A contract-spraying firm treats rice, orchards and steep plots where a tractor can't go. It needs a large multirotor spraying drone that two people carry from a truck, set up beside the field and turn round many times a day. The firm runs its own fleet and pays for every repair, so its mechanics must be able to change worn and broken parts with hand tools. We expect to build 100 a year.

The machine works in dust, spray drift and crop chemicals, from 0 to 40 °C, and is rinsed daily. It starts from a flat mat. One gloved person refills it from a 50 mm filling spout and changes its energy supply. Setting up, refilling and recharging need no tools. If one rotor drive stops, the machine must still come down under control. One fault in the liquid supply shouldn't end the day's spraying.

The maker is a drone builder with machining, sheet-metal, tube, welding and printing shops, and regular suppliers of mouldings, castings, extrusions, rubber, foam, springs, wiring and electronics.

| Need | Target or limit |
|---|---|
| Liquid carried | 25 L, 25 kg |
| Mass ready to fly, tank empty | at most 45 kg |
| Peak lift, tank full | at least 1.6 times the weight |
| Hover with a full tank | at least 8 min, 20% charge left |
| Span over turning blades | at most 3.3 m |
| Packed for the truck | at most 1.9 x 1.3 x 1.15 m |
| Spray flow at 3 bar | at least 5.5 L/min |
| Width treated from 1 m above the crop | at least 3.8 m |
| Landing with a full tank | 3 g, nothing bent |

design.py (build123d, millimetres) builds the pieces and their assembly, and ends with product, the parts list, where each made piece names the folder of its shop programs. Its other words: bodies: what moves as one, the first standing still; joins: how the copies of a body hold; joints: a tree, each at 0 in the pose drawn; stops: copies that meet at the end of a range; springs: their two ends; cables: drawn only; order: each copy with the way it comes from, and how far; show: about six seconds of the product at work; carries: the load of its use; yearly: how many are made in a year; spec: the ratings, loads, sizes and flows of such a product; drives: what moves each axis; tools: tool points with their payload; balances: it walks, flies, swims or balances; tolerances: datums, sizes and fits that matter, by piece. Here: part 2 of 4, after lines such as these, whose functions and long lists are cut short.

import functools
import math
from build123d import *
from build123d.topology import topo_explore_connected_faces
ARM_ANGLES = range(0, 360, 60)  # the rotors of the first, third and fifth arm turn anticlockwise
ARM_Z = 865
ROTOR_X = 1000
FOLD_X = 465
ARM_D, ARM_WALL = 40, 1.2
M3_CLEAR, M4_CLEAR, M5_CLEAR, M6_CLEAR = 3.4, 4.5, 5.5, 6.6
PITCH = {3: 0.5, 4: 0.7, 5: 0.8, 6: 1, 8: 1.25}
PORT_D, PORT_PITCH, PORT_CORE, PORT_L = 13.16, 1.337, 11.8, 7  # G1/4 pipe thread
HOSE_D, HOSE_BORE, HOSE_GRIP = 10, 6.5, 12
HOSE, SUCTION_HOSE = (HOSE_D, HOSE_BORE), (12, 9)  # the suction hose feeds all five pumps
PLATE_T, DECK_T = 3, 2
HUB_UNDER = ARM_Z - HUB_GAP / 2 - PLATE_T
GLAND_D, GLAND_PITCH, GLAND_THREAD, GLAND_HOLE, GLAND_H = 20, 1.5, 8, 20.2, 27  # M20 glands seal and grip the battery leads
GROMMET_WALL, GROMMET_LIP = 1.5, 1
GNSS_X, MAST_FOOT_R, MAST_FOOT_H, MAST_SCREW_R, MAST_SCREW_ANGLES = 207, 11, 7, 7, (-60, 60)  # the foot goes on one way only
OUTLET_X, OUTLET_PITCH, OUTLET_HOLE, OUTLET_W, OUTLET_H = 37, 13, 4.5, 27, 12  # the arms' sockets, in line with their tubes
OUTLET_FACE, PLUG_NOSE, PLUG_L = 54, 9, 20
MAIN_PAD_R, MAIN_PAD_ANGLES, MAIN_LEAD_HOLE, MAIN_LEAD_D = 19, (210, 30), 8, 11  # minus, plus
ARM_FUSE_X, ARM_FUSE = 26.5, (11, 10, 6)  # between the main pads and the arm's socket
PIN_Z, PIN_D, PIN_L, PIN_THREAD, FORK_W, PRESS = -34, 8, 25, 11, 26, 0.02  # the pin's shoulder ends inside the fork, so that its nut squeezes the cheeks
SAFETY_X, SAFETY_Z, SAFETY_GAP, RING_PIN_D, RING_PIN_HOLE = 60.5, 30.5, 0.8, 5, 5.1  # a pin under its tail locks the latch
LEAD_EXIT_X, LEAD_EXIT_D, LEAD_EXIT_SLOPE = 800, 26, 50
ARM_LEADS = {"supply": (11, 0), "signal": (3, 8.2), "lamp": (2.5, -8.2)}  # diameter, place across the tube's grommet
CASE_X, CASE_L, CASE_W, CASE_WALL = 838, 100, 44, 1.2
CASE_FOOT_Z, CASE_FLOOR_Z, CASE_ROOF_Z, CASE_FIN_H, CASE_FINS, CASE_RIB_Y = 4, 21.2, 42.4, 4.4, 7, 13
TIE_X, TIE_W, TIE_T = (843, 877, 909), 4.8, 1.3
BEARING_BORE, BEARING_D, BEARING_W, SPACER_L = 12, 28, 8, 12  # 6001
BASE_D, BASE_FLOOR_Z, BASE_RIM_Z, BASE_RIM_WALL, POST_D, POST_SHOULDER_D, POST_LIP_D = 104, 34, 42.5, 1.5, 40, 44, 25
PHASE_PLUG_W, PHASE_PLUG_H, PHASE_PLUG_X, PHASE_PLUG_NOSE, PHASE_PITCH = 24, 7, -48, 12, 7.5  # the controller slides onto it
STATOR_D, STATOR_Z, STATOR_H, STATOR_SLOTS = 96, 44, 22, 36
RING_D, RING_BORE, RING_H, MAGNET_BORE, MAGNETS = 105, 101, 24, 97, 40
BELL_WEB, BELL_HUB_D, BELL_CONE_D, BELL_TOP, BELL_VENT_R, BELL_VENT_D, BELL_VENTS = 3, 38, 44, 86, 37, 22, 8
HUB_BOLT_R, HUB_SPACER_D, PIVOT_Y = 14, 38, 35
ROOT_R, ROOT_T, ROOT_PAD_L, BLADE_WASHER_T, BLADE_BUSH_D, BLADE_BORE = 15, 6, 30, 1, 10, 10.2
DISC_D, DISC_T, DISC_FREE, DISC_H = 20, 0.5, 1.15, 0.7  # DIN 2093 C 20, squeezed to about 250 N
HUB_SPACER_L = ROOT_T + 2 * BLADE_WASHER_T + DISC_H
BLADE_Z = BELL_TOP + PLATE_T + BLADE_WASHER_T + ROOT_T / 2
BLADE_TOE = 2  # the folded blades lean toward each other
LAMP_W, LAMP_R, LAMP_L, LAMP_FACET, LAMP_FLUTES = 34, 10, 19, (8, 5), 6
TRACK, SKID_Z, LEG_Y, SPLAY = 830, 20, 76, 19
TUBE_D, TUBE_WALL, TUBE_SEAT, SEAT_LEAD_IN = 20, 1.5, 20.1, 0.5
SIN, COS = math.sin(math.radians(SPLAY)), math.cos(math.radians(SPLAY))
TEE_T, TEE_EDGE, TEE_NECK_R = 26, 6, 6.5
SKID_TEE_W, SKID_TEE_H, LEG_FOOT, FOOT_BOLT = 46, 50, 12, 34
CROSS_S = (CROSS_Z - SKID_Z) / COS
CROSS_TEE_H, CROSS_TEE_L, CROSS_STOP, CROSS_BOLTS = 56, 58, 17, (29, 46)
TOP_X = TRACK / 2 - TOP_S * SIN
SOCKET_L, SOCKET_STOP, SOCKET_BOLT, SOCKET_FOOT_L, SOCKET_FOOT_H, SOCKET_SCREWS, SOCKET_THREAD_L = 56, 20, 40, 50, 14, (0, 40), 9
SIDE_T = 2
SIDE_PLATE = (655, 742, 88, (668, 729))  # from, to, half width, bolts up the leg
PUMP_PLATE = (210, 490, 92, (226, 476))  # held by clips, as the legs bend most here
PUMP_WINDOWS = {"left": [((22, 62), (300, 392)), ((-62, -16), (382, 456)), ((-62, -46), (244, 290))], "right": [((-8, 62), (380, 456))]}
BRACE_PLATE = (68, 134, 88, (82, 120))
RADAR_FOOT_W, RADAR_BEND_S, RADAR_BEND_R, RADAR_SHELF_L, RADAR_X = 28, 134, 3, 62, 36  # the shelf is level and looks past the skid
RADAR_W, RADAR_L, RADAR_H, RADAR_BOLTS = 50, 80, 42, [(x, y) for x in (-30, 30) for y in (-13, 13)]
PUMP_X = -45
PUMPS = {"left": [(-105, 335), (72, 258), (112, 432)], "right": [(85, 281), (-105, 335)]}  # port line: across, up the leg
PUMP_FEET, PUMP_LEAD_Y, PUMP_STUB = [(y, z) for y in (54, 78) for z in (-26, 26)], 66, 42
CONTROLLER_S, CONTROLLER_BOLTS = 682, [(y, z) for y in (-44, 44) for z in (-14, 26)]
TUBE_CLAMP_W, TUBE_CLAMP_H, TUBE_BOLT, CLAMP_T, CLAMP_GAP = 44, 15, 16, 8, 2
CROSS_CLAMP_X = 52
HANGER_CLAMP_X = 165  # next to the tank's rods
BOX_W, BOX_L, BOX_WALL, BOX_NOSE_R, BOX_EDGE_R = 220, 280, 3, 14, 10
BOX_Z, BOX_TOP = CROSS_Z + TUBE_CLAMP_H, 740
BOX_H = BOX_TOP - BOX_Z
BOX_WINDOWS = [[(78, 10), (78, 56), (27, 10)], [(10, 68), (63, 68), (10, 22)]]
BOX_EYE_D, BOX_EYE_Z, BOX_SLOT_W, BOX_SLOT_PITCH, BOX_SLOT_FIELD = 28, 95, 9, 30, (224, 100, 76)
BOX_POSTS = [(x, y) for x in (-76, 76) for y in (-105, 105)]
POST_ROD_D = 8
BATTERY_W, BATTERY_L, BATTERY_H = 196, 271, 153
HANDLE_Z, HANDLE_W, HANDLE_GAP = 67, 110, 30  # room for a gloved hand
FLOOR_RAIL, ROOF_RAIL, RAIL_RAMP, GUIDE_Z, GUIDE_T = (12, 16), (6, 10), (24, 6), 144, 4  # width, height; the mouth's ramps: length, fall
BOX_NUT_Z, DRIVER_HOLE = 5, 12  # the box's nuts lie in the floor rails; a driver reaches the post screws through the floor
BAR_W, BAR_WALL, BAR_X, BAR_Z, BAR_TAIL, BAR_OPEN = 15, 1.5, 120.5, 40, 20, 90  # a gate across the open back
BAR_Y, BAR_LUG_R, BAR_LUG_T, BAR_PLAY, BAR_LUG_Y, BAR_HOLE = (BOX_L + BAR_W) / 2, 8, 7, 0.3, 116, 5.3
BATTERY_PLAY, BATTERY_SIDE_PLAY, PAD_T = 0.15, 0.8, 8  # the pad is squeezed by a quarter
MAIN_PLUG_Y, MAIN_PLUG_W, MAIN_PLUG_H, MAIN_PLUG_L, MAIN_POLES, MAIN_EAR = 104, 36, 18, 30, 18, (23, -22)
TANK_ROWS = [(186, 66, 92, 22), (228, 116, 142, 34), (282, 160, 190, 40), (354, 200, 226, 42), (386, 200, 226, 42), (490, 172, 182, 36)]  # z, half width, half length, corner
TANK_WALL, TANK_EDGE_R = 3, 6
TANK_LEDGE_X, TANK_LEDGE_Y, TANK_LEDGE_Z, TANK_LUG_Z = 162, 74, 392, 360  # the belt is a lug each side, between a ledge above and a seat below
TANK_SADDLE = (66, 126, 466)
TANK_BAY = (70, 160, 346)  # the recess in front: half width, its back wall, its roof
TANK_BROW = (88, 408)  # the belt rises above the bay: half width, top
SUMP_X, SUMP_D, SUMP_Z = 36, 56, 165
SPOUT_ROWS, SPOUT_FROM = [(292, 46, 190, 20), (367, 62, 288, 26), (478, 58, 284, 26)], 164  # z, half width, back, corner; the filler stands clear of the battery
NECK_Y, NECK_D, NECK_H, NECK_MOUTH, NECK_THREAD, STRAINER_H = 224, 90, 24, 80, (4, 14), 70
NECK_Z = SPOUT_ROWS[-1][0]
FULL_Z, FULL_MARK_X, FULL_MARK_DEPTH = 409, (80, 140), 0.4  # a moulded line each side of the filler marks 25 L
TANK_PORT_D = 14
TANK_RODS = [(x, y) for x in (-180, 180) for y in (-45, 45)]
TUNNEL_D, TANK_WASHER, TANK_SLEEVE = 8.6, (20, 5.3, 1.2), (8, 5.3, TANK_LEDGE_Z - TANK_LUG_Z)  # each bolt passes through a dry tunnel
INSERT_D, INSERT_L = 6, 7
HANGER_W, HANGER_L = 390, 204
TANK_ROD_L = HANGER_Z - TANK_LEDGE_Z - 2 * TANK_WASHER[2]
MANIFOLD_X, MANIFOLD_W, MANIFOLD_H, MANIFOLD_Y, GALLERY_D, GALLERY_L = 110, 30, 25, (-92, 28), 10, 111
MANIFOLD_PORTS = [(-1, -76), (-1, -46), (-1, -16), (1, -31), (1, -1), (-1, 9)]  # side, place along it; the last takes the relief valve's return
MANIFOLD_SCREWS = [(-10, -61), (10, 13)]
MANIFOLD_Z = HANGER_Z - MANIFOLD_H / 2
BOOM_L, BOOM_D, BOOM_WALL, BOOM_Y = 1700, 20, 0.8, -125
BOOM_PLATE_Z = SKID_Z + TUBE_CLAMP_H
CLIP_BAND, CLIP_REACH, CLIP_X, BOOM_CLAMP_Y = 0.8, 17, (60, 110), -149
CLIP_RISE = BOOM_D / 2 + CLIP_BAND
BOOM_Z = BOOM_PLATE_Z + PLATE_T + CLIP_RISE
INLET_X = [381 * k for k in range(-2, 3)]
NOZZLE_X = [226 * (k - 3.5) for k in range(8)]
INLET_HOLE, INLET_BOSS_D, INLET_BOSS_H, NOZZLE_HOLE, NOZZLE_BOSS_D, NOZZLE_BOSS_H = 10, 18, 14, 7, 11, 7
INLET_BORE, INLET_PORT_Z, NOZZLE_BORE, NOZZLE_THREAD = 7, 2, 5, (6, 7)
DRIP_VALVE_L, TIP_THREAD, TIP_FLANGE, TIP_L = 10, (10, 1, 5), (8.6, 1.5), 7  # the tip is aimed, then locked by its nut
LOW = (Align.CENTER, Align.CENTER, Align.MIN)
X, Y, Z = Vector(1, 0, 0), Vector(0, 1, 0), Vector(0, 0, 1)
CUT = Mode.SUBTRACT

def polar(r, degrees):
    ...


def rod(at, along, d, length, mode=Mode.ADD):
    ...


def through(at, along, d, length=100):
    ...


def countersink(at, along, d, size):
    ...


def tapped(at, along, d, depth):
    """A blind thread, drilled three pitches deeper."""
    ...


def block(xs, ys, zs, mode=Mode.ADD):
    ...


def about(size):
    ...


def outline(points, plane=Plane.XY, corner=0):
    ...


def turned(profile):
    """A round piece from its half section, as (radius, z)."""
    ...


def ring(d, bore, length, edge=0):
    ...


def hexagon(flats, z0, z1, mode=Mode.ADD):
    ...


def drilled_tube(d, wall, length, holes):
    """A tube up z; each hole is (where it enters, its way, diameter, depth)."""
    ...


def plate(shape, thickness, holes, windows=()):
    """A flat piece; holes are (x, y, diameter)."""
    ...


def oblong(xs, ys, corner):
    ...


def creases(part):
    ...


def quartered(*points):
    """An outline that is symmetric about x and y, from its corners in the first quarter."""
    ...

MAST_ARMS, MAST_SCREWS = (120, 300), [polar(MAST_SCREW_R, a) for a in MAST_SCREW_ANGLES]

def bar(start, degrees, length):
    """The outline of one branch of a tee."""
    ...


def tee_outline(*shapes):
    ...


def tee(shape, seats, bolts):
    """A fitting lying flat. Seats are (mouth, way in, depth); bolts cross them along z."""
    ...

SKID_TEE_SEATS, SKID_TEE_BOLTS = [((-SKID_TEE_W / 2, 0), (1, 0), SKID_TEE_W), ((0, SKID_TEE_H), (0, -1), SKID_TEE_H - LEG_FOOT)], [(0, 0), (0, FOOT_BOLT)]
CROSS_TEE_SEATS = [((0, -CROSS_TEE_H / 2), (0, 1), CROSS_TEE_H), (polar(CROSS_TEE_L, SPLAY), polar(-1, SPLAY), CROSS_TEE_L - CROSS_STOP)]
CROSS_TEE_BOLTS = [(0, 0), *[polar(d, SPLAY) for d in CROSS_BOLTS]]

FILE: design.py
SOCKET_SEATS, SOCKET_BOLTS = [(polar(SOCKET_L, -90 - SPLAY), polar(1, 90 - SPLAY), SOCKET_L - SOCKET_STOP)], [polar(SOCKET_BOLT, -90 - SPLAY)]


def skid_tee_outline():
    return tee_outline(bar((-SKID_TEE_W / 2, 0), 0, SKID_TEE_W), bar((0, 0), 90, SKID_TEE_H))


def cross_tee_outline():
    return tee_outline(bar((0, -CROSS_TEE_H / 2), 90, CROSS_TEE_H), bar((0, 0), SPLAY, CROSS_TEE_L))


def socket_outline():
    """Its foot lies under the hub plate, at y = 0."""
    mouth, side = Vector(*SOCKET_SEATS[0][0]), Vector(*polar(TEE_T / 2, -SPLAY))
    stem = outline([(-TEE_T / 2 / COS, 0), tuple(mouth - side)[:2], tuple(mouth + side)[:2], (TEE_T / 2 / COS, 0)])
    return tee_outline(stem, oblong((0, SOCKET_FOOT_L), (-SOCKET_FOOT_H, 0), 0))


def make_skid_tee():
    return tee(skid_tee_outline(), SKID_TEE_SEATS, SKID_TEE_BOLTS)


def make_cross_tee():
    return tee(cross_tee_outline(), CROSS_TEE_SEATS, CROSS_TEE_BOLTS)


def make_leg_socket():
    with BuildPart() as socket:
        add(tee(socket_outline(), SOCKET_SEATS, SOCKET_BOLTS))
        tapped((SOCKET_SCREWS[0], 0, 0), -Y, 5, SOCKET_THREAD_L)
        rod((SOCKET_SCREWS[1], 0, 0), -Y, 5, SOCKET_FOOT_H, CUT)
    return socket.part


def tube_clamp_blank():
    return plate(oblong(about(TUBE_CLAMP_W), about(2 * TUBE_CLAMP_H), 1), CLAMP_T, [(0, 0, TUBE_SEAT)], [oblong((0, TUBE_CLAMP_W), about(CLAMP_GAP), 0)])


def make_tube_clamp():
    """A slit clamp, lying flat: the tube's axis is z, the bolts run along y, and one of them crosses the slit."""
    with BuildPart() as clamp:
        add(tube_clamp_blank())
        countersink((0, 0, 0), Z, TUBE_SEAT, SEAT_LEAD_IN)
        countersink((0, 0, CLAMP_T), -Z, TUBE_SEAT, SEAT_LEAD_IN)
        for x in (-TUBE_BOLT, TUBE_BOLT):
            through((x, 0, CLAMP_T / 2), Y, M4_CLEAR)
    return clamp.part


def leg_plate(sizes, holes=(), windows=(), bolt=(LEG_Y, M4_CLEAR)):
    """A plate across both legs of a side; its x is that side's y, its y runs up the legs."""
    low, high, half, bolts = sizes
    return plate(oblong(about(2 * half), (low, high), 8), SIDE_T, [(side * bolt[0], s, bolt[1]) for side in (-1, 1) for s in bolts] + list(holes), windows)


def pump_spots(side, spots):
    """Places on the pumps' feet, as they lie on the plate; a pump's motor points to the middle."""
    return [(y - math.copysign(dy, y), s + ds) for y, s in PUMPS[side] for dy, ds in spots]


def pump_plate(side):
    holes = [(*p, M4_CLEAR) for p in pump_spots(side, PUMP_FEET)] + [(*p, 12) for p in pump_spots(side, [(PUMP_LEAD_Y, 0)])]
    return leg_plate(PUMP_PLATE, holes, [oblong(*window, 6) for window in PUMP_WINDOWS[side]], (LEG_Y - CLIP_REACH, M5_CLEAR))


def make_left_pump_plate():
    return pump_plate("left")


def make_right_pump_plate():
    return pump_plate("right")


def make_side_plate():
    return leg_plate(SIDE_PLATE, [(y, CONTROLLER_S + s, M4_CLEAR) for y, s in CONTROLLER_BOLTS] + [(y, s, M3_CLEAR) for y in (-16, 16) for s in (676, 722)] + [(y, 700, M3_CLEAR) for y in (-60, -30, 30, 60)])


def make_brace_plate():
    return leg_plate(BRACE_PLATE)


RADAR_BEND = 90 - SPLAY
RADAR_SHELF = Pos(0, RADAR_BEND_S, SIDE_T + RADAR_BEND_R) * Rot(RADAR_BEND, 0, 0) * Pos(0, 0, -SIDE_T - RADAR_BEND_R)  # y runs inward from the bend, z down


def radar_foot():
    low, half = BRACE_PLATE[0], RADAR_L / 2
    corners = [(RADAR_FOOT_W / 2, low), (RADAR_FOOT_W / 2, low + 30), (half, RADAR_BEND_S - 8), (half, RADAR_BEND_S)]
    return plate(outline(corners + [(-x, s) for x, s in corners[::-1]]), SIDE_T, [(0, s, M4_CLEAR) for s in BRACE_PLATE[3]])


def radar_shelf():
    half = RADAR_L / 2
    corners = [(half, 0), (half, RADAR_SHELF_L - 4), (half - 4, RADAR_SHELF_L)]
    return plate(outline(corners + [(-x, y) for x, y in corners[::-1]]), SIDE_T, [(x, RADAR_X + y, M4_CLEAR) for x, y in RADAR_BOLTS])


def make_radar_plate():
    """Its foot lies on the inside of a leg, with y up the leg."""
    with BuildPart() as bracket:
        add(radar_foot())
        revolve(Plane.XZ.offset(-RADAR_BEND_S) * oblong(about(RADAR_L), (0, SIDE_T), 0), Axis((0, RADAR_BEND_S, SIDE_T + RADAR_BEND_R), X), RADAR_BEND)
        add(RADAR_SHELF * radar_shelf())
    return bracket.part


# ---- Battery box and tank

CROSS_CLAMP_BOLTS, HANGER_BOLTS = ([(x, y + dy) for x in (-at, at) for y in (-LEG_Y, LEG_Y) for dy in (-TUBE_BOLT, TUBE_BOLT)] for at in (CROSS_CLAMP_X, HANGER_CLAMP_X))
MAIN_EARS = [(side * MAIN_EAR[0], MAIN_PLUG_Y + MAIN_EAR[1]) for side in (-1, 1)]
BAR_LUG_H = BAR_W + 2 * (BAR_PLAY + BAR_LUG_T)
BAR_ENDS = (-BAR_X - BAR_LUG_R, BAR_X + BAR_TAIL)


def box_body(inset):
    with BuildPart() as body:
        block(about(BOX_W - 2 * inset), (inset - BOX_L / 2, BOX_L / 2), (inset, BOX_H - inset))
        fillet(body.edges().group_by(Axis.Y)[0].group_by(Axis.Z)[1], BOX_NOSE_R - inset)
        fillet(body.edges().group_by(Axis.Z)[0].filter_by(lambda e: e.center().Y < BOX_L / 2 - 1), BOX_EDGE_R - inset)
    return body.part


def make_battery_box():
    field_l, field_h, field_z = BOX_SLOT_FIELD
    with BuildPart() as box:
        add(box_body(0))
        add(box_body(BOX_WALL), mode=CUT)
        front, mouth, (run, fall) = BOX_WALL - BOX_L / 2, BOX_L / 2, RAIL_RAMP
        for side in (-1, 1):  # rails and guides that lead the pack in
            for (width, high), skin, way in ((FLOOR_RAIL, 0, 1), (ROOF_RAIL, BOX_H, -1)):
                profile = [(y, skin + way * z) for y, z in ((front, 1), (mouth, 1), (mouth, high - fall), (mouth - run, high), (front, high))]
                extrude(outline(profile, Plane.YZ.offset(side * CROSS_CLAMP_X)), width / 2, both=True)
            wall, guide = side * (BOX_W / 2 - 1), side * (BATTERY_W / 2 + BATTERY_SIDE_PLAY)
            profile = [(wall, front + BOX_NOSE_R), (guide, front + 3 * BOX_NOSE_R), (guide, mouth - run), (guide + side * fall, mouth), (wall, mouth)]
            extrude(outline(profile, Plane.XY.offset(GUIDE_Z)), GUIDE_T / 2, both=True)
        with BuildSketch(Plane(origin=(0, -BOX_L / 2, BOX_EYE_Z), x_dir=X, z_dir=-Y)):
            Circle(BOX_EYE_D / 2)
            for window in BOX_WINDOWS:
                for sx, sz in ((1, 1), (-1, 1), (-1, -1), (1, -1)):
                    add(outline([(sx * x, sz * z) for x, z in window][::sx * sz], corner=2))
        extrude(amount=-BOX_WALL, mode=CUT)
        with BuildSketch(Plane.YZ.shift_origin((0, 0, field_z))):
            for middle in [BOX_SLOT_PITCH * (k - 4.5) for k in range(10)]:
                low, high = max(-field_h / 2, -field_l / 2 - middle), min(field_h / 2, field_l / 2 - middle)
                with Locations((middle + (low + high) / 2, (low + high) / 2)):
                    SlotCenterToCenter((high - low) * math.sqrt(2), BOX_SLOT_W, rotation=45)
        extrude(amount=BOX_W, both=True, mode=CUT)
        for side in (-1, 1):  # the gate's lugs, and the jamb that stops it shut and open
            wall, jamb, tip = side * (BOX_W / 2 - 1), side * (BAR_X - BAR_W / 2), side * (BAR_X + BAR_LUG_R)
            extrude(outline([(wall, BAR_LUG_Y), (jamb, BAR_LUG_Y + 6), (jamb, mouth), (wall, mouth)], Plane.XY.offset(BAR_Z)), BAR_LUG_H / 2, both=True)
            profile = [(wall, BAR_LUG_Y), (tip, mouth + 2), (tip, BAR_Y + 4), (tip - side * 4, BAR_Y + BAR_LUG_R), (jamb + side * 3, BAR_Y + BAR_LUG_R), (wall, mouth + 5)]
            for z in (BAR_Z - BAR_LUG_H / 2, BAR_Z + BAR_LUG_H / 2 - BAR_LUG_T):
                extrude(outline(profile, Plane.XY.offset(z)), BAR_LUG_T, dir=Z)
            through((side * BAR_X, BAR_Y, BAR_Z), Z, BAR_HOLE)
        for x, y in BOX_POSTS + MAIN_EARS:
            through((x, y, BOX_H), Z, M4_CLEAR, 2 * BOX_WALL)
        for x, y in BOX_POSTS:
            through((x, y, 0), Z, DRIVER_HOLE, 2 * BOX_WALL)
        with BuildSketch(Plane.XY.offset(BOX_NUT_Z)), Locations(*CROSS_CLAMP_BOLTS):
            RegularPolygon(LOCK_NUT[4][0] / 2, 6, major_radius=False, rotation=30)
        extrude(amount=FLOOR_RAIL[1], mode=CUT)
        for x, y in CROSS_CLAMP_BOLTS:
            through((x, y, 0), Z, M4_CLEAR, 2 * BOX_NUT_Z)
    return box.part


def make_battery_bar():
    with BuildPart() as gate:
        block(BAR_ENDS, about(BAR_W), about(BAR_W))
        block(BAR_ENDS, about(BAR_W - 2 * BAR_WALL), about(BAR_W - 2 * BAR_WALL), CUT)
        for x in (-BAR_X, BAR_X):
            through((x, 0, 0), Z, BAR_HOLE)
    return gate.part


def make_battery_pad():
    return plate(oblong(about(140), about(BAR_W), 3), PAD_T, [])


BOX_POST, TANK_ROD = (POST_ROD_D, HUB_UNDER - BOX_TOP, 4, 11), (POST_ROD_D, TANK_ROD_L, 5, 12)


def post(d, length, thread, depth):
    with BuildPart() as piece:
        Cylinder(d / 2, length, align=LOW)
        tapped((0, 0, 0), Z, thread, depth)
        tapped((0, 0, length), -Z, thread, depth)
    return piece.part


def make_box_post():
    return post(*BOX_POST)


def make_tank_rod():
    return post(*TANK_ROD)


def make_hanger_plate():
    holes = [(*p, M4_CLEAR) for p in CROSS_CLAMP_BOLTS + HANGER_BOLTS + [(MANIFOLD_X + x, y) for x, y in MANIFOLD_SCREWS]] + [(*p, M5_CLEAR) for p in TANK_RODS]
    windows = [oblong(xs, about(HANGER_L - 28), 10) for xs in ((-152, -66), (-38, 38), (66, 90))] + [oblong((132, 158), about(88), 10)]
    shape = outline(quartered((HANGER_W / 2, 58), (HANGER_CLAMP_X + 10, HANGER_L / 2)), corner=10)
    return plate(shape, PLATE_T, holes, windows)


def tank_front(z):
    """Where the tank's lower front face lies at that height, and its outward normal."""
    (z0, _, y0, _), (z1, _, y1, _) = next(pair for pair in zip(TANK_ROWS, TANK_ROWS[1:]) if pair[1][0] > z)
    y = y0 + (y1 - y0) * (z - z0) / (z1 - z0)
    return (-TANK_BAY[1], -Y) if y > TANK_BAY[1] else (-y, Vector(0, z0 - z1, y0 - y1).normalized())


TANK_STUDS = [(Vector(x, tank_front(z)[0], z), tank_front(z)[1]) for z in (212, 238, 300) for x in (-34, 34)] + [(Vector(0, -198, TANK_BAY[2]), -Z)]
TANK_PORTS = [(Vector(side * SUMP_X, 0, SUMP_Z), -Z) for side in (-1, 1)]
TANK_HOLES = [(*spot, TANK_PORT_D) for spot in TANK_PORTS] + [(Vector(0, NECK_Y, NECK_Z), Z, NECK_MOUTH)]
TANK_PARTING = (TANK_ROWS[3][0] + TANK_ROWS[4][0]) / 2


def faceted(corners, grow, radius):
    with BuildPart() as body:
        ConvexPolyhedron(corners, align=Align.NONE)
        if grow:
            offset(amount=grow, kind=Kind.INTERSECTION)
        fillet(body.edges(), radius)
    return body.part


def tank_body(inset):
    """The faceted form, with a lug each side for the rods, a saddle on top, the bay in front and the filler's spout behind."""
    top, (flat, rim, floor), (half, back, roof) = TANK_ROWS[-1][0], TANK_SADDLE, TANK_BAY
    scoops = [[(side * x, s * y, z) for z, x0, y in ((TANK_LEDGE_Z, TANK_LEDGE_X, TANK_LEDGE_Y), (top + 30, TANK_LEDGE_X - 16, TANK_LEDGE_Y + 4)) for x in (x0, 260) for s in (-1, 1)] for side in (-1, 1)]
    scoops += [[(side * x, s * y, z) for z, x0, y in ((TANK_LUG_Z, TANK_LEDGE_X, TANK_LEDGE_Y), (250, TANK_LEDGE_X - 4, TANK_LEDGE_Y + 4)) for x in (x0, 260) for s in (-1, 1)] for side in (-1, 1)]
    scoops.append([(s * x, y, z) for x, z in ((flat, floor), (3 * rim - 2 * flat, 3 * top - 2 * floor)) for s in (-1, 1) for y in (-300, 300)])
    scoops.append([(s * w, y, z) for z, w in ((180, half + 4), (roof, half)) for s in (-1, 1) for y in (-300, -back)])
    brow = [(x, -TANK_ROWS[-2][2], TANK_BROW[1]) for x in about(2 * TANK_BROW[0])]
    with BuildPart() as body:
        add(faceted([(x, y, z) for z, w, l, c in TANK_ROWS for x, y in quartered((w, l - c), (w - c, l))] + brow, -inset, 2 * TANK_EDGE_R - inset))
        for corners in scoops:
            add(faceted(corners, inset, TANK_EDGE_R + inset), mode=CUT)
            fillet(creases(body.part), TANK_EDGE_R - inset)
        spout = [(s * x, y, z) for z, w, back, c in SPOUT_ROWS for x, y in ((w, SPOUT_FROM - (NECK_Z - z) / 20), (w, back - c), (w - c, back)) for s in (-1, 1)]
        add(faceted(spout, -inset, TANK_EDGE_R - inset))
    return body.part


def tank_sumps(inset):
    with BuildPart() as sumps:
        with Locations((-SUMP_X, 0, SUMP_Z + inset), (SUMP_X, 0, SUMP_Z + inset)):
            Cone(SUMP_D / 2 - 1 - inset, SUMP_D / 2 - inset, 40 - inset, align=LOW)
        fillet(sumps.edges().filter_by(GeomType.CIRCLE).group_by(Axis.Z)[0], TANK_EDGE_R - inset)
    return sumps.part


def tank_pocket(inset):
    """An insert's blind hole, moulded on a loose pin; the wall closes behind it."""
    with BuildPart() as pocket:
        rod((0, 0, 1), -Z, INSERT_D + 2 * inset, INSERT_L + 2 + inset)
        fillet(pocket.edges().sort_by(Axis.Z)[0], 1 + inset)
    return pocket.part


@functools.cache
def tank_form(inset):
    with BuildPart() as form:
        add(tank_body(inset))
        add(tank_sumps(inset))
        fillet(creases(form.part), 2 + inset)
        for x, y in TANK_RODS:
            for way, z in ((Z, TANK_LEDGE_Z), (-Z, TANK_LUG_Z)):
                length, r = abs(z - TANK_PARTING), TUNNEL_D / 2 + inset
                with Locations(Plane(origin=(x, y, TANK_PARTING), z_dir=way)):
                    Cone(r, r + length * math.tan(math.radians(1)), length, align=LOW, mode=CUT)
        add([Plane(origin=at, z_dir=out) * tank_pocket(inset) for at, out in TANK_STUDS], mode=CUT)
        fillet(creases(form.part), 1.5 if not inset else 2)
        if not inset:
            (z0, _, y0, _), (z1, _, y1, _) = TANK_ROWS[-2:]
            y = y0 + (y1 - y0) * (FULL_Z - z0) / (z1 - z0)
            mark = [(y + 1, FULL_Z - 0.1), (y - FULL_MARK_DEPTH, FULL_Z), (y - FULL_MARK_DEPTH - 0.2, FULL_Z + 4), (y + 1, FULL_Z + 4)]
            for x in (FULL_MARK_X[0], -FULL_MARK_X[1]):
                extrude(outline(mark, Plane.YZ.offset(x)), FULL_MARK_X[1] - FULL_MARK_X[0], dir=X, mode=CUT)
    return form.part


def make_tank():
    with BuildPart() as tank:
        add(tank_form(0))
        add(tank_form(TANK_WALL), mode=CUT)
        for at, out, d in TANK_HOLES:
            through(at, out, d, 4 * TANK_WALL)
    return tank.part


def make_manifold():
    y1 = MANIFOLD_Y[1]
    with BuildPart() as manifold:
        block(about(MANIFOLD_W), MANIFOLD_Y, about(MANIFOLD_H))
        rod((0, y1, 0), -Y, GALLERY_D, GALLERY_L, CUT)
        with Locations(Plane(origin=(0, y1 - GALLERY_L, 0), z_dir=-Y)):
            Cone(GALLERY_D / 2, 0, 0.3 * GALLERY_D, align=LOW, mode=CUT)
        rod((0, y1, 0), -Y, PORT_CORE, PORT_L + 5, CUT)
        rod((0, y1, 0), -Y, PORT_D, PORT_L + 1, CUT)
        for side, y in MANIFOLD_PORTS:
            rod((side * MANIFOLD_W / 2, y, 0), X * -side, PORT_CORE, MANIFOLD_W / 2, CUT)
            rod((side * MANIFOLD_W / 2, y, 0), X * -side, PORT_D, PORT_L + 1, CUT)
        for x, y in MANIFOLD_SCREWS:
            tapped((x, y, MANIFOLD_H / 2), -Z, 4, 11)
    return manifold.part


# ---- Boom. The tube stands up z; its x is the boom's downward side.

BOOM_HOLES = [((-BOOM_D / 2, 0, BOOM_L / 2 + x), (1, 0, 0), INLET_HOLE, 4) for x in INLET_X] + [((BOOM_D / 2, 0, BOOM_L / 2 + x), (-1, 0, 0), NOZZLE_HOLE, 4) for x in NOZZLE_X]


def make_boom_tube():
    return drilled_tube(BOOM_D, BOOM_WALL, BOOM_L, BOOM_HOLES)


def boss_outside(d, height, hole):
    """A weld boss: its spigot stands in the tube's wall, below z = 0; the cone lets the torch in all round."""
    shoulder = hole / 2 + 0.6
    return [(hole / 2 - 0.35, -2.5), (hole / 2 - 0.05, -2.2), (hole / 2 - 0.05, 0), (shoulder, 0), (d / 2, d / 2 - shoulder), (d / 2, height - 0.5), (d / 2 - 0.5, height)]


INLET_BOSS = boss_outside(INLET_BOSS_D, INLET_BOSS_H, INLET_HOLE)
NOZZLE_BOSS = boss_outside(NOZZLE_BOSS_D, NOZZLE_BOSS_H, NOZZLE_HOLE)
BOOM_PLUG = [(BOOM_D / 2 - BOOM_WALL - 0.6, -5), (BOOM_D / 2 - BOOM_WALL - 0.1, -4.5), (BOOM_D / 2 - BOOM_WALL - 0.1, 0), (BOOM_D / 2, 0), (BOOM_D / 2, 1.5), (BOOM_D / 2 - 0.5, 2)]


def boss(outside, bore, thread_d, depth):
    with BuildPart() as piece:
        (_, end), *_, (_, top) = outside
        revolve(outline([(bore / 2, end), *outside, (bore / 2, top)], Plane.XZ), Axis.Z)
        rod((0, 0, top), -Z, thread_d, depth, CUT)
    return piece.part


def make_inlet_boss():
    with BuildPart() as inlet:
        add(boss(INLET_BOSS, INLET_BORE, PORT_D, PORT_L + 1))
        rod((0, 0, INLET_PORT_Z), Z, PORT_CORE, INLET_BOSS_H, CUT)
    return inlet.part


def make_nozzle_boss():
    return boss(NOZZLE_BOSS, NOZZLE_BORE, *NOZZLE_THREAD)


def make_boom_plug():
    return turned([(0, -5), *BOOM_PLUG, (0, 2)])


def make_boom_plate():
    """x runs outward from the skid."""
    holes = [(x, BOOM_CLAMP_Y, M4_CLEAR) for x in (-TUBE_BOLT, TUBE_BOLT)] + [(x, BOOM_Y - CLIP_REACH, M5_CLEAR) for x in CLIP_X]
    return plate(oblong((-30, 128), (-158, -110), 6), PLATE_T, holes)


# ---- Bought pieces

CAP_HEAD = {3: (5.5, 3, 2.5), 4: (7, 4, 3), 5: (8.5, 5, 4), 6: (10, 6, 5)}  # ISO 4762: diameter, height, key
BUTTON_HEAD = {3: (5.7, 1.65, 2), 4: (7.6, 2.2, 2.5), 5: (9.5, 2.75, 3)}  # ISO 7380
LOCK_NUT = {3: (5.5, 2.4, 4), 4: (7, 3.2, 5), 5: (8, 4.7, 6.2), 6: (10, 5.2, 7)}  # ISO 10511: flats, hexagon, height


def shank(d, length):
    tip = 0.6 * PITCH[d]
    return [(0, -length), (d / 2 - tip, -length), (d / 2, tip - length), (d / 2, 0)]


def cap_screw(d, length):
    head, high, key = CAP_HEAD[d]
    with BuildPart() as screw:
        add(turned([*shank(d, length), (head / 2, 0), (head / 2, 0.9 * high), (0.45 * head, high), (0, high)]))
        hexagon(key, 0.45 * high, high, CUT)
    return screw.part


def button_screw(d, length):
    head, high, key = BUTTON_HEAD[d]
    with BuildPart() as screw:
        add(turned([*shank(d, length), (head / 2, 0), (head / 2, 0.15 * high), (0.45 * head, 0.4 * high), (0.36 * head, 0.72 * high), (0.21 * head, high), (0, high)]))
        hexagon(key, 0.4 * high, high, CUT)
    return screw.part


def lock_nut(d):
    flats, hex_h, high = LOCK_NUT[d]
    with BuildPart() as nut:
        hexagon(flats, 0, hex_h)
        Cone(0.47 * flats, 0.4 * flats, high, align=LOW)
        through((0, 0, 0), Z, d)
    return nut.part


def dowel(d, length):
    return turned([(0, 0), (0.4 * d, 0), (d / 2, 0.1 * d), (d / 2, length - 0.1 * d), (0.4 * d, length), (0, length)])


def make_box_screw():
    with BuildPart() as screw:
        add(button_screw(4, 12))
        add(ring(9.4, 4, 0.8))
    return screw.part


def make_mast_screw():
    with BuildPart() as screw:
        add(turned([*shank(3, 8)[:3], (1.5, -1.86), (3.36, 0), (0, 0)]))
        hexagon(2, -1.1, 0, CUT)
    return screw.part


def make_fold_pin():
    """A shoulder screw; its head bears on z = 0."""
    r = PIN_D / 2 - 0.01
    with BuildPart() as screw:
        add(turned([*shank(6, PIN_L + PIN_THREAD)[:3], (3, -PIN_L), (r - 0.3, -PIN_L), (r, 0.3 - PIN_L), (r, 0), (6.5, 0), (6.5, 5), (6, 5.5), (0, 5.5)]))
        hexagon(4, 2.2, 5.5, CUT)
    return screw.part


def ring_pin(grip):
    """A detent pin. The sprung ball that holds it in is drawn pressed flush, and the ring fast to it"""
    r = RING_PIN_D / 2
    with BuildPart() as pin:
        add(turned([(0, -grip - 6), (r - 0.75, -grip - 6), (r, -grip - 5.25), (r, 0), (4, 0), (4, 2), (r, 2), (r, 10), (0, 10)]))
        with Locations(Location((0, 0, 17.5), (90, 0, 0))):
            Torus(10.25, 0.75)
    return pin.part


def make_blade_spring():
    return turned([(DISC_D / 2, 0), (DISC_D / 2, DISC_T), (BLADE_BORE / 2, DISC_FREE), (BLADE_BORE / 2, DISC_FREE - DISC_T)])


def rivet(sleeve_d):
    """A blind rivet as set in sleeve and tube."""
    grip = (sleeve_d - ARM_D) / 2 + ARM_WALL
    return turned([(0, -grip - 4), (2.2, -grip - 4), (2.9, -grip - 1.8), (2.8, -grip - 0.25), (2, -grip), (2, 0), (4.2, 0), (4.2, 0.6), (2.7, 1.4), (1.2, 1.7), (1.2, 0.5), (0, 0.5)])


def make_bearing_outer_ring():
    with BuildPart() as outer:
        add(ring(BEARING_D, 17.7, BEARING_W))
        chamfer(outer.edges().filter_by(GeomType.CIRCLE).group_by(SortBy.RADIUS)[-1], 0.3)
    return outer.part


def make_tank_insert():
    """As melted in: its knurl stands 0.3 deeper in the wall"""
    return turned([(0, -INSERT_L), (INSERT_D / 2, -INSERT_L), (INSERT_D / 2, 0), (2, 0), (2, 1 - INSERT_L), (0, 1 - INSERT_L)])


def make_main_gland():
    """Its seal is closed on the lead; the thread points down."""
    with BuildPart() as gland:
        add(turned([(0, -GLAND_THREAD), (GLAND_D / 2, -GLAND_THREAD), (GLAND_D / 2, 0), (10.6, 0), (10.6, 12), (12.4, 12), (12.4, GLAND_H - 5), (9, GLAND_H), (0, GLAND_H)]))
        hexagon(25, 0, 6.5)
        hexagon(25, 12, 19)
        through((0, 0, 0), Z, MAIN_LEAD_D)
    return gland.part


def make_gland_nut():
    with BuildPart() as nut:
        hexagon(26, 0, 6)
        through((0, 0, 0), Z, GLAND_D)
    return nut.part


def grommet(hole, sheet):
    """The sheet lies on z = 0."""
    bore, r, rim = hole / 2 - GROMMET_WALL, hole / 2, hole / 2 + 2
    return turned([(bore, -GROMMET_LIP), (rim, -GROMMET_LIP), (rim, 0), (r, 0), (r, sheet), (rim, sheet), (rim, sheet + GROMMET_LIP), (bore, sheet + GROMMET_LIP)])


def lead_exit(y):
    """Where a lead passes the wall of the arm's tube, from the middle of the grommet."""
    return Vector(0, y, math.sqrt(((ARM_D - ARM_WALL) / 2) ** 2 - y**2))


LEAD_WAY = X.rotate(Axis.Y, -LEAD_EXIT_SLOPE)


def make_tube_grommet():
    """As it sits in the top of the arm's tube, which lies along x: a closed plug that seals on each lead."""
    with BuildPart() as piece:
        rod((-20, 0, 0), X, ARM_D + 2 * GROMMET_LIP, 40)
        rod((-20, 0, 0), X, ARM_D - 2 * (ARM_WALL + GROMMET_LIP), 40, CUT)
        rod((0, 0, 0), Z, LEAD_EXIT_D + 4, ARM_D, Mode.INTERSECT)
        with BuildPart(mode=CUT):
            add(Rot(0, 90, 0) * Pos(0, 0, -20) * ring(ARM_D, ARM_D - 2 * ARM_WALL, 40))
            rod((0, 0, 0), Z, LEAD_EXIT_D, ARM_D, CUT)
        for d, y in ARM_LEADS.values():
            through(lead_exit(y), LEAD_WAY, d, 30)
    return piece.part


def make_stator():
    with BuildPart() as stator:
        with BuildSketch(Plane.XY.offset(STATOR_Z)):
            Circle(34)
            Circle(POST_D / 2 + 0.02, mode=CUT)
            with PolarLocations(27, 8):
                Circle(4.6, mode=CUT)
            with PolarLocations(STATOR_D / 2 - 1.1, STATOR_SLOTS):
                Rectangle(2, 6.6)
        extrude(amount=STATOR_H)
        with BuildSketch(Plane.XY.offset(STATOR_Z - 3.5)):  # the coils
            with PolarLocations(39.8, STATOR_SLOTS):
                Rectangle(12.6, 5.4)
        extrude(amount=STATOR_H + 7)
    return stator.part


def make_magnet_ring():
    with BuildPart() as rotor:
        add(Pos(0, 0, STATOR_Z) * ring(RING_D, RING_BORE, RING_H))
        with BuildSketch(Plane.XY.offset(STATOR_Z)):
            with PolarLocations(MAGNET_BORE / 2 + 1.25, MAGNETS):
                Rectangle(2.5, 6.4)
        extrude(amount=STATOR_H)
    return rotor.part


def phase_plug_section():
    """One corner is cut off, as its key."""
    half, top = PHASE_PLUG_W / 2, BASE_FLOOR_Z + PHASE_PLUG_H
    return outline([(-half, BASE_FLOOR_Z), (half, BASE_FLOOR_Z), (half, top - 2), (half - 2, top), (-half, top)])


def make_motor_plug():
    with BuildPart() as plug:
        extrude(Plane.YZ.offset(PHASE_PLUG_X) * phase_plug_section(), ROTOR_X + PHASE_PLUG_X - CASE_X - CASE_L + PHASE_PLUG_NOSE, dir=-X)
    return plug.part


def make_speed_controller():
    """The potted board fills its case: a screwed cover and the cable gland at the inner end, the motor's socket in the outer."""
    with BuildPart() as unit:
        extrude(Plane.YZ * oblong(about(CASE_W - 2 * CASE_WALL - 0.2), (CASE_FLOOR_Z + 0.1, CASE_ROOF_Z - 0.1), 1), CASE_L)
        extrude(Plane.YZ * oblong(about(CASE_W), (CASE_FLOOR_Z - 0.8, CASE_ROOF_Z + CASE_WALL), 2), -1.5)
        extrude(Plane.YZ * oblong(about(28), (CASE_FLOOR_Z + 2, CASE_ROOF_Z - 2), 5), -6)
        for y in about(CASE_W - 8):
            for z in (CASE_FLOOR_Z + 3, CASE_ROOF_Z - 3):
                rod((0, y, z), -X, 4.5, 3)
        extrude(Plane.YZ.offset(CASE_L) * phase_plug_section(), PHASE_PLUG_NOSE, dir=-X, mode=CUT)
    return unit.part

def make_cable_tie():
    top = CASE_ROOF_Z + CASE_WALL + CASE_FIN_H
    with BuildSketch() as bundle:
        Circle(ARM_D / 2)
        add(oblong(about(CASE_W), (CASE_FOOT_Z, top), 0))
        x, y = polar(ARM_D / 2, -16)
        add(outline([(-CASE_W / 2, CASE_FOOT_Z), (-x, y), (x, y), (CASE_W / 2, CASE_FOOT_Z)]))
    with BuildPart() as tie:
        with BuildSketch(Plane.YZ):
            add(offset(bundle.sketch, TIE_T, mode=Mode.PRIVATE))
            add(bundle.sketch, mode=CUT)
        extrude(amount=TIE_W / 2, both=True)
        block(about(7.9), about(8), (-ARM_D / 2 - 5.6, -ARM_D / 2 - 0.2))
    return tie.part


def make_arm_lamp():
    """A fluted lens with a facet that throws light downward, toward -y."""
    (high, deep), low = LAMP_FACET, -LAMP_W / 2
    with BuildPart() as lamp:
        with BuildSketch():
            RectangleRounded(LAMP_W, LAMP_W, LAMP_R)
        extrude(amount=LAMP_L)
        fillet(lamp.edges().group_by(Axis.Z)[-1], 3)
        extrude(outline([(low, LAMP_L - deep), (low + high, LAMP_L), (low, LAMP_L)], Plane.YZ), LAMP_W, both=True, mode=CUT)
        for k in range(LAMP_FLUTES):
            through((4 * k - 2 * (LAMP_FLUTES - 1), 0, LAMP_L + 1), Y, 3.4)
        rod((0, 0, 0), -Z, ARM_D - 2 * ARM_WALL - 0.3, 10)
    return lamp.part


def outlet_section(inset):
    """One corner is cut off, as its key."""
    half, top = OUTLET_W / 2 - inset, OUTLET_H - inset
    return outline([(-half, inset), (half, inset), (half, top), (3 - half, top), (-half, top - 3)])


def make_arm_outlet():
    """The board's socket, with its live contacts recessed; x = 0 on its legs."""
    with BuildPart() as socket:
        extrude(Plane.YZ.offset(-4) * outlet_section(0), OUTLET_FACE - OUTLET_X + 4, dir=X)
        extrude(Plane.YZ.offset(OUTLET_FACE - OUTLET_X) * outlet_section(1.5), PLUG_NOSE, dir=-X, mode=CUT)
    return socket.part


def make_arm_fuse():
    """A ceramic body between two soldered caps."""
    length, width, high = ARM_FUSE
    with BuildPart() as fuse:
        block(about(length - 2), about(width - 1), (0.3, high - 0.3))
        for side in (-1, 1):
            block(sorted((side * (length / 2 - 3), side * length / 2)), about(width), (0, high))
    return fuse.part


def make_arm_plug():
    with BuildPart() as plug:
        extrude(Plane.YZ * outlet_section(1.5 - PRESS), PLUG_NOSE, dir=-X)
        extrude(Plane.YZ * outlet_section(0.3), PLUG_L, dir=X)
        for x in (6, 10, 14):
            for y in about(OUTLET_W):
                through((x, y, 0), Z, 2.4)
    return plug.part


def module(length, width, high, sockets):
    """A cased board, with sockets along the end that faces the hub's middle."""
    with BuildPart() as case:
        extrude(oblong(about(length), about(width), 4), high)
        chamfer(case.edges().group_by(Axis.Z)[-1], 1.5)
        with Locations((-length / 2, 0, high / 2)), GridLocations(0, 11, 1, sockets):
            Box(8, 9, 5, mode=CUT)
    return case.part


def make_flight_controller():
    with BuildPart() as case:
        extrude(oblong(about(52), about(72), 4), 20)
        chamfer(case.edges().group_by(Axis.Z)[-1], 2)
        with Locations((0, 0, 10)), GridLocations(52, 11, 2, 5):
            Box(8, 9, 6, mode=CUT)
    return case.part


def make_radio():
    with BuildPart() as radio:
        add(module(46, 62, 16, 3))
        block(about(30), about(30), (16, 23))
        rod((0, 0, 17), Z, 28, 6, CUT)
        rod((0, 0, 17), Z, 12, 5)
        with Locations((0, 0, 19.5)), PolarLocations(9, 7):
            Box(8, 1, 5, rotation=(0, 0, 25))
    return radio.part


def make_gnss_antenna():
    with BuildPart() as mast:
        add(turned([(0, 0), (MAST_FOOT_R, 0), (MAST_FOOT_R, MAST_FOOT_H), (6, MAST_FOOT_H + 2), (6, 18), (4, 20), (4, 80), (7, 86), (23, 92), (25, 95), (25, 102), (21, 107), (0, 108)]))
        for x, y in MAST_SCREWS:
            rod((x, y, 0), Z, 3, MAST_FOOT_H - 0.5, CUT)
    return mast.part


def make_whip_antenna():
    return turned([(0, -128), (2.5, -128), (3.5, -124), (4.5, -34), (5.5, -32), (5.5, -18), (4, -16), (4, -8), (5.5, -8), (5.5, 0), (3, 0), (3, 11), (0, 11)])


def make_battery():
    """Its nose is chamfered; the handle and the leads' outlet are on its back."""
    with BuildPart() as pack:
        block(about(BATTERY_W), (0, BATTERY_L), (0, BATTERY_H))
        fillet(pack.edges().filter_by(Axis.Z), 13)
        chamfer(pack.edges().filter_by(Plane.XY), 4)
        block(about(2 * MAIN_POLES), (BATTERY_L, BATTERY_L + 8), (BATTERY_H - 62, BATTERY_H - 38))
        with BuildSketch(Plane.XY.offset(HANDLE_Z)):
            add(oblong(about(HANDLE_W + 20), (BATTERY_L - 16, BATTERY_L + HANDLE_GAP + 10), 14))
            add(oblong(about(HANDLE_W), (BATTERY_L - 6, BATTERY_L + HANDLE_GAP), 5), mode=CUT)
        extrude(amount=9, both=True)
    return pack.part


MAIN_PINS = ((-MAIN_POLES / 2, 8), (MAIN_POLES / 2, 10))  # of two sizes, so that the plug goes in one way only


def make_main_socket():
    """The aircraft's half carries the pins, which are dead once the plug is off."""
    with BuildPart() as socket:
        extrude(Plane.XZ * oblong(about(MAIN_PLUG_W), (0, MAIN_PLUG_H), 4), MAIN_PLUG_L)
        extrude(oblong(about(2 * MAIN_EAR[0] + 10), (MAIN_EAR[1] - 6, MAIN_EAR[1] + 6), 3), PLATE_T)
        for side, (x, d) in zip((-1, 1), MAIN_PINS):
            rod((x, 0, MAIN_PLUG_H / 2), Y, d, 18)
            through((side * MAIN_EAR[0], MAIN_EAR[1], 0), Z, M4_CLEAR)
    return socket.part


def make_battery_plug():
    """The pack's half: its live contacts lie deep in the housing."""
    with BuildPart() as plug:
        extrude(Plane.XZ * oblong(about(MAIN_PLUG_W), (0.5, MAIN_PLUG_H), 4), -MAIN_PLUG_L)
        for x, d in MAIN_PINS:
            rod((x, 0, MAIN_PLUG_H / 2), Y, d, 20, CUT)
    return plug.part


def make_cable_holder():
    """The leads run through it along y."""
    with BuildPart() as holder:
        with BuildSketch(Plane.XZ):
            add(oblong(about(46), (0, 24), 3))
            add(oblong(about(43), (1.5, 22.5), 1.5), mode=CUT)
        extrude(amount=5, both=True)
    return holder.part


def make_spray_controller():
    """x points inward from the side plate."""
    with BuildPart() as case:
        extrude(Plane.YZ * oblong(about(112), (-44, 40), 8), 34)
        with Locations(Plane(origin=(17, -10, -44), z_dir=-Z)):
            Cone(16, 13, 16, align=LOW)
        for y, z in CONTROLLER_BOLTS:
            rod((0, y, z), X, 4, 9, CUT)
    return case.part


def make_ground_radar():
    """It hangs under its shelf and looks along z."""
    with BuildPart() as case:
        extrude(oblong(about(RADAR_L), about(RADAR_W), 5), RADAR_H)
        block(about(RADAR_L - 12), about(RADAR_W - 16), (RADAR_H, RADAR_H + 2))
        for x, y in RADAR_BOLTS:
            rod((x, y, 0), Z, 4, 9, CUT)
    return case.part


PUMP_FOOT_X = -PUMP_X - CLIP_RISE - SIDE_T


def make_pump():
    """The ports lie along z, the motor along y, the foot toward x."""
    with BuildPart() as pump:
        rod((0, -6, 0), Y, 56, 28)
        rod((0, -16, 0), Y, 34, 10)
        rod((0, -24, 0), Y, 20, 8)
        rod((0, 22, 0), Y, 48, 26)
        rod((0, 48, 0), Y, 53, 36)
        rod((0, 84, 0), Y, 42, 20)
        rod((0, 0, -PUMP_STUB), Z, 19, 2 * PUMP_STUB)
        for a in (45, 135, 225, 315):
            x, z = polar(25, a)
            rod((x, -8, z), Y, 10, 58)
            rod((x, -11, z), Y, 6, 3)
        block((20, PUMP_FOOT_X), (47, 85), about(64))
        rod((0, 30, 0), Y, 8.1, 80, CUT)
        through((0, 0, 0), Z, 7.5)  # the way through its valves and chambers
        for side in (-1, 1):
            rod((0, 0, side * PUMP_STUB), Z * -side, PORT_D, PORT_L + 2, CUT)
        for y, z in PUMP_FEET:
            rod((PUMP_FOOT_X, y, z), -X, 4, 10, CUT)
    return pump.part


def make_pump_rotor():
    with BuildPart() as rotor:
        rod((0, 85, 0), Y, 50, 24)
        rod((0, 85, 0), Y, 43, 20, CUT)
        rod((0, 30.1, 0), Y, 8, 81)
        for a in range(0, 360, 60):
            x, z = polar(14, a)
            through((x, 107, z), Y, 9, 6)
    return rotor.part


def fitting(outside, flats=0, hex_z=None, socket=True, size=HOSE):
    """A fitting with a G1/4 thread under z = 0, and at its top a hose socket or a G1/4 port."""
    top = outside[-1][1]
    mouth, depth = (size[0], HOSE_GRIP) if socket else (PORT_D, PORT_L + 2)
    with BuildPart() as piece:
        add(turned([(0, -PORT_L), (PORT_D / 2, -PORT_L), (PORT_D / 2, 0), *outside, (0, top)]))
        if flats:
            hexagon(flats, *hex_z)
        through((0, 0, 0), Z, size[1], 200)
        rod((0, 0, top), -Z, mouth, depth, CUT)
    return piece.part


PUSH_IN_L, FILTER_L, CHECK_VALVE_L, METER_L, WING_UNION_L, RELIEF_L, RELIEF_REACH, SOCKET_H, OUTLET_TEE_L = 24, 50, 24, 70, 24, 34, 30, 15, 28


def make_push_in_fitting():
    return fitting([(8.4, 0), (8.4, 21), (6, 21), (6, 22.5), (8, 22.5), (8, PUSH_IN_L)], 17, (0, 5.5))


def make_inlet_filter():
    return fitting([(13, 0), (15, 2), (15, 24), (13, 25), (13, 28), (14, 29), (14, 33), (8, 44), (8, FILTER_L)])


def make_check_valve():
    return fitting([(8.5, 0), (8.5, 8), (9.5, CHECK_VALVE_L)], 21, (8, CHECK_VALVE_L - 1), socket=False)


def make_flow_meter():
    with BuildPart() as meter:
        add(fitting([(9, 0), (9, METER_L)], size=SUCTION_HOSE))
        block(about(34), (5, 11), (16, 52))
        block(about(34), (-18, -5), (16, 52))
        for x in (-11, 11):
            block((x - 6, x + 6), (-6, 6), (16, 52))
    return meter.part


def make_wing_union():
    with BuildPart() as union:
        add(fitting([(9, 0), (9, 3), (10.5, 3), (10.5, 11), (6.5, 12), (6.5, WING_UNION_L)]))
        for side in (-1, 1):
            extrude(Plane.XZ * oblong(sorted((side * 8, side * 19)), (3, 11), 3), 2, both=True)
    return union.part


def make_relief_valve():
    """The branch toward x feeds the boom; the way straight on opens to the return hose above 4 bar. Its seat isn't drawn"""
    with BuildPart() as valve:
        add(fitting([(9, 0), (9, RELIEF_L)]))
        rod((4, 0, 11), X, 16, RELIEF_REACH + 10)
        rod((RELIEF_REACH, 0, 1), Z, 18, RELIEF_L - 1)
        block((RELIEF_REACH + 14, RELIEF_REACH + 22), about(6), (-6, 28))
        rod((0, 0, 11), X, HOSE_BORE - 0.5, RELIEF_REACH, CUT)
        rod((RELIEF_REACH, 0, 6), Z, HOSE_BORE, RELIEF_L, CUT)
        rod((RELIEF_REACH, 0, RELIEF_L), -Z, HOSE_D, HOSE_GRIP, CUT)
    return valve.part


def make_tank_socket():
    r = TANK_PORT_D / 2 - 0.1
    return turned([(HOSE_BORE / 2, -TANK_WALL), (r, -TANK_WALL), (r, 0), (11, 0), (11, 3), (8.5, 4), (8.5, SOCKET_H), (HOSE_D / 2, SOCKET_H), (HOSE_D / 2, SOCKET_H - HOSE_GRIP), (HOSE_BORE / 2, SOCKET_H - HOSE_GRIP)])


def make_outlet_tee():
    """A stem for the tank's socket, a socket in line, and a wider one toward y."""
    with BuildPart() as piece:
        rod((0, 0, 0), -Z, HOSE_D, HOSE_GRIP)
        hexagon(19, 0, 6)
        rod((0, 0, 6), Z, 18, OUTLET_TEE_L - 6)
        rod((0, 0, 11), Y, 17, 26)
        through((0, 0, 0), Z, HOSE_BORE)
        rod((0, -2, 11), Y, SUCTION_HOSE[1], 28, CUT)
        rod((0, 0, OUTLET_TEE_L), -Z, HOSE_D, HOSE_GRIP, CUT)
        rod((0, 26, 11), -Y, SUCTION_HOSE[0], HOSE_GRIP, CUT)
    return piece.part


NECK_BORE, NECK_STEP = NECK_MOUTH / 2 - 3, 4


def make_filler_neck():
    r, flange = NECK_MOUTH / 2 - 0.1, NECK_D / 2 + 5
    return turned([(NECK_BORE, -TANK_WALL), (r, -TANK_WALL), (r, 0), (flange, 0), (flange, 3), (NECK_D / 2, NECK_STEP), (NECK_D / 2, NECK_H), (NECK_D / 2 - 4, NECK_H), (NECK_D / 2 - 4, NECK_STEP), (NECK_BORE, NECK_STEP)])


def make_filler_strainer():
    """A basket that hangs on the neck's step. Its mesh is drawn as a skin"""
    r, rim = NECK_BORE - 0.5, NECK_D / 2 - 4.5
    return turned([(0, -STRAINER_H), (r - 5, -STRAINER_H), (r, 0), (rim, 0), (rim, 2), (r - 0.6, 2), (r - 5.6, 0.6 - STRAINER_H), (0, 0.6 - STRAINER_H)])


def make_filler_cap():
    with BuildPart() as cap:
        add(turned([(1, 0), (NECK_D / 2, 0), (NECK_D / 2, -NECK_THREAD[1]), (NECK_D / 2 + 4, -NECK_THREAD[1]), (NECK_D / 2 + 4, 2), (NECK_D / 2 + 2, 4), (6, 4), (6, 9), (1, 9)]))
        with Locations((0, 0, -7)), PolarLocations(NECK_D / 2 + 4, 12):
            Box(3, 3, 18)
    return cap.part


TIP_SEAT = DRIP_VALVE_L + TIP_THREAD[2]


def make_drip_valve():
    """The nozzle's body, with a sprung valve and a strainer inside, which aren't drawn"""
    with BuildPart() as valve:
        add(turned([*shank(6, 6), (TIP_THREAD[0] / 2, 0), (TIP_THREAD[0] / 2, TIP_SEAT), (0, TIP_SEAT)]))
        hexagon(11, 0, DRIP_VALVE_L - 1)
        through((0, 0, 0), Z, 3)
    return valve.part


def make_nozzle():
    """The tip. Its slot, and so its fan, lies along x."""
    d, high = TIP_FLANGE
    with BuildPart() as tip:
        add(turned([(0, 0), (d / 2, 0), (d / 2, high), (3, high), (3, TIP_L - 1), (2, TIP_L), (0, TIP_L)]))
        rod((0, 0, 0), Z, 3, TIP_L - 3, CUT)
        through((0, 0, 0), Z, 1.1)
        block(about(d), about(1.2), (TIP_L - 1.5, TIP_L), CUT)
    return tip.part


def make_nozzle_nut():
    """z = 0 on the tip's seat."""
    with BuildPart() as nut:
        hexagon(12, 1 - TIP_THREAD[2], TIP_FLANGE[1] + 1.5)
        rod((0, 0, TIP_FLANGE[1]), -Z, TIP_THREAD[0], 10, CUT)
        through((0, 0, 0), Z, 6.2)
    return nut.part


def p_clip():
    with BuildPart() as clip:
        with BuildSketch(Plane.XZ):
            with Locations((0, CLIP_RISE)):
                Circle(CLIP_RISE)
            add(oblong((0, CLIP_REACH + 6), (0, CLIP_BAND), 0))
            with Locations((0, CLIP_RISE)):
                Circle(BOOM_D / 2, mode=CUT)
        extrude(amount=6, both=True)
        through((CLIP_REACH, 0, 0), Z, 5.3, 4)
    return clip.part


def make_skid_plug():
    """Its slit shank carries three fins that are larger than the tube's bore."""
    fin, r = TUBE_D / 2 - TUBE_WALL + 0.3, TUBE_D / 2 - TUBE_WALL - 1
    fins = [p for z in (-11, -8, -5) for p in ((r, z), (fin, z + 0.4), (fin, z + 0.8), (r, z + 0.8))]
    with BuildPart() as plug:
        add(turned([(r - 1.2, -11), *fins, (r, 0), (TUBE_D / 2, 0), (TUBE_D / 2, 1), (TUBE_D / 2 - 0.5, 1.5), (0, 1.5), (0, 0), (r - 1.2, 0)]))
        with Locations((0, 0, -6)), PolarLocations(0, 2, angular_range=180):
            Box(TUBE_D, 2, 11, mode=CUT)
    return plug.part


def hose(start, way_points, end, d, bore):
    """A hose between two sockets, each given as (mouth, way out): two arcs from each point of its way to the next."""
    (a, a_out), (b, b_out) = start, end
    points = [a + a_out * 3, *map(Vector, way_points), b + b_out * 3]
    headings = [a_out, *[((q - p).normalized() + (r - q).normalized()).normalized() for p, q, r in zip(points, points[1:], points[2:])], -b_out]
    with BuildPart() as piece:
        with BuildLine() as path:
            Line(a - a_out * HOSE_GRIP, points[0])
            for p, q, s, t in zip(points, points[1:], headings, headings[1:]):
                chord, along = q - p, (q - p).dot(s + t)
                reach = chord.dot(chord) / (along + math.sqrt(along**2 + 2 * (1 - s.dot(t)) * chord.dot(chord)))
                knee = (p + q + (s - t) * reach) / 2
                TangentArc(p, knee, tangent=s)
                TangentArc(q, knee, tangent=-t)
            Line(points[-1], b - b_out * HOSE_GRIP)
        with BuildSketch(Plane(origin=a - a_out * HOSE_GRIP, z_dir=a_out)):
            Circle(d / 2)
            Circle(bore / 2, mode=CUT)
        sweep(path=path.wire())
    return piece.part


# ---- Places of all copies

def facing(point, way=Z, x=None):
    """The place that puts a piece's origin at the point and its z along the way."""
    return Location(Plane(origin=point, z_dir=way, x_dir=x)) if x is not None else Location(Plane(origin=point, z_dir=way))


def inside(frames, places):
    return [frame * place for frame in frames for place in places]


def point(frame, x, y, z):
    return (frame * Pos(x, y, z)).position


def way(frame, direction):
    return point(frame, *direction) - frame.position


def mouth(frame, at, out=Z):
    return point(frame, *at), way(frame, out)


ARMS = [Pos(0, 0, ARM_Z) * Rot(0, 0, a) for a in ARM_ANGLES]
FOLDS, PODS = inside(ARMS, [Pos(FOLD_X, 0, 0)]), inside(ARMS, [Pos(ROTOR_X, 0, 0)])
PIVOTS = [(0, -PIVOT_Y), (0, PIVOT_Y)]
BLADES = [Pos(x, y, BLADE_Z) * Rot(0, 0, 180 + math.copysign(BLADE_TOE, y)) for x, y in PIVOTS]
PLATE_Z = (BELL_TOP, BELL_TOP + PLATE_T + HUB_SPACER_L)
SIDES = LEFT, RIGHT = [Rot(0, 0, a) * Pos(-TRACK / 2, 0, SKID_Z) * Rot(0, SPLAY, 0) for a in (0, 180)]
LEGS = inside(SIDES, [Pos(0, y, 0) for y in (-LEG_Y, LEG_Y)])
OUTER_FACE, PUMP_FACE = -TUBE_D / 2 - SIDE_T, -CLIP_RISE - SIDE_T
ON_LEGS, ON_CLIPS = (facing((x, 0, 0), X, Y) for x in (OUTER_FACE, PUMP_FACE))
LEG_CLIPS = inside(SIDES, [facing((-CLIP_RISE, side * LEG_Y, s), X, Y * -side) for side in (-1, 1) for s in PUMP_PLATE[3]])
CROSS_TEES = inside(LEGS, [facing((0, 0, CROSS_S), -Y, X)])
SKID_TEES = inside(LEGS, [facing((0, 0, 0), X, Y)])
SOCKETS = [Rot(0, 0, a) * facing((-TOP_X, y, HUB_UNDER), -Y, X) for a in (0, 180) for y in (-LEG_Y, LEG_Y)]
PUMP_PLACES = [frame * Pos(PUMP_X, y, s) * Rot(180 * (y > 0), 0, 0) for frame, side in zip(SIDES, PUMPS) for y, s in PUMPS[side]]
PUMP_PORTS = [frame * Pos(PUMP_X, y, s) for frame, side in zip(SIDES, PUMPS) for y, s in PUMPS[side]]
FILTERS = inside(PUMP_PORTS, [Pos(0, 0, PUMP_STUB)])
CHECK_VALVES = inside(PUMP_PORTS, [facing((0, 0, -PUMP_STUB), -Z, -X)])
OUTLETS = inside(CHECK_VALVES, [Pos(0, 0, CHECK_VALVE_L)])
RELIEF = OUTLETS[3]
MANIFOLD = Pos(MANIFOLD_X, 0, MANIFOLD_Z)
FEEDS = [MANIFOLD * facing((side * MANIFOLD_W / 2, y, 0), X * side, Y) for side, y in MANIFOLD_PORTS]
METER = MANIFOLD * facing((0, MANIFOLD_Y[1], 0), Y, -X)
TANK_SOCKETS = [facing(at, out, Y) for at, out in TANK_PORTS]
OUTLET_TEE = facing((-SUMP_X, 0, SUMP_Z - SOCKET_H), -Z, -X)
INLETS = [Pos(x, BOOM_Y, BOOM_Z + BOOM_D / 2) for x in INLET_X]
INLET_TOPS = inside(INLETS, [Pos(0, 0, INLET_BOSS_H)])
NOZZLES = [facing((x, BOOM_Y, BOOM_Z - BOOM_D / 2), -Z, X) for x in NOZZLE_X]
CLIPS = [Pos(side * (TRACK / 2 + x), BOOM_Y, BOOM_PLATE_Z + PLATE_T) * Rot(0, 0, -90) for side in (-1, 1) for x in CLIP_X]
BOOM_BOLTS = [(side * TRACK / 2 + x, BOOM_CLAMP_Y) for side in (-1, 1) for x in (-TUBE_BOLT, TUBE_BOLT)]
SIDE_BOLTS, BRACE_BOLTS = ([Pos(0, y, s) for y in (-LEG_Y, LEG_Y) for s in sizes[3]] for sizes in (SIDE_PLATE, BRACE_PLATE))
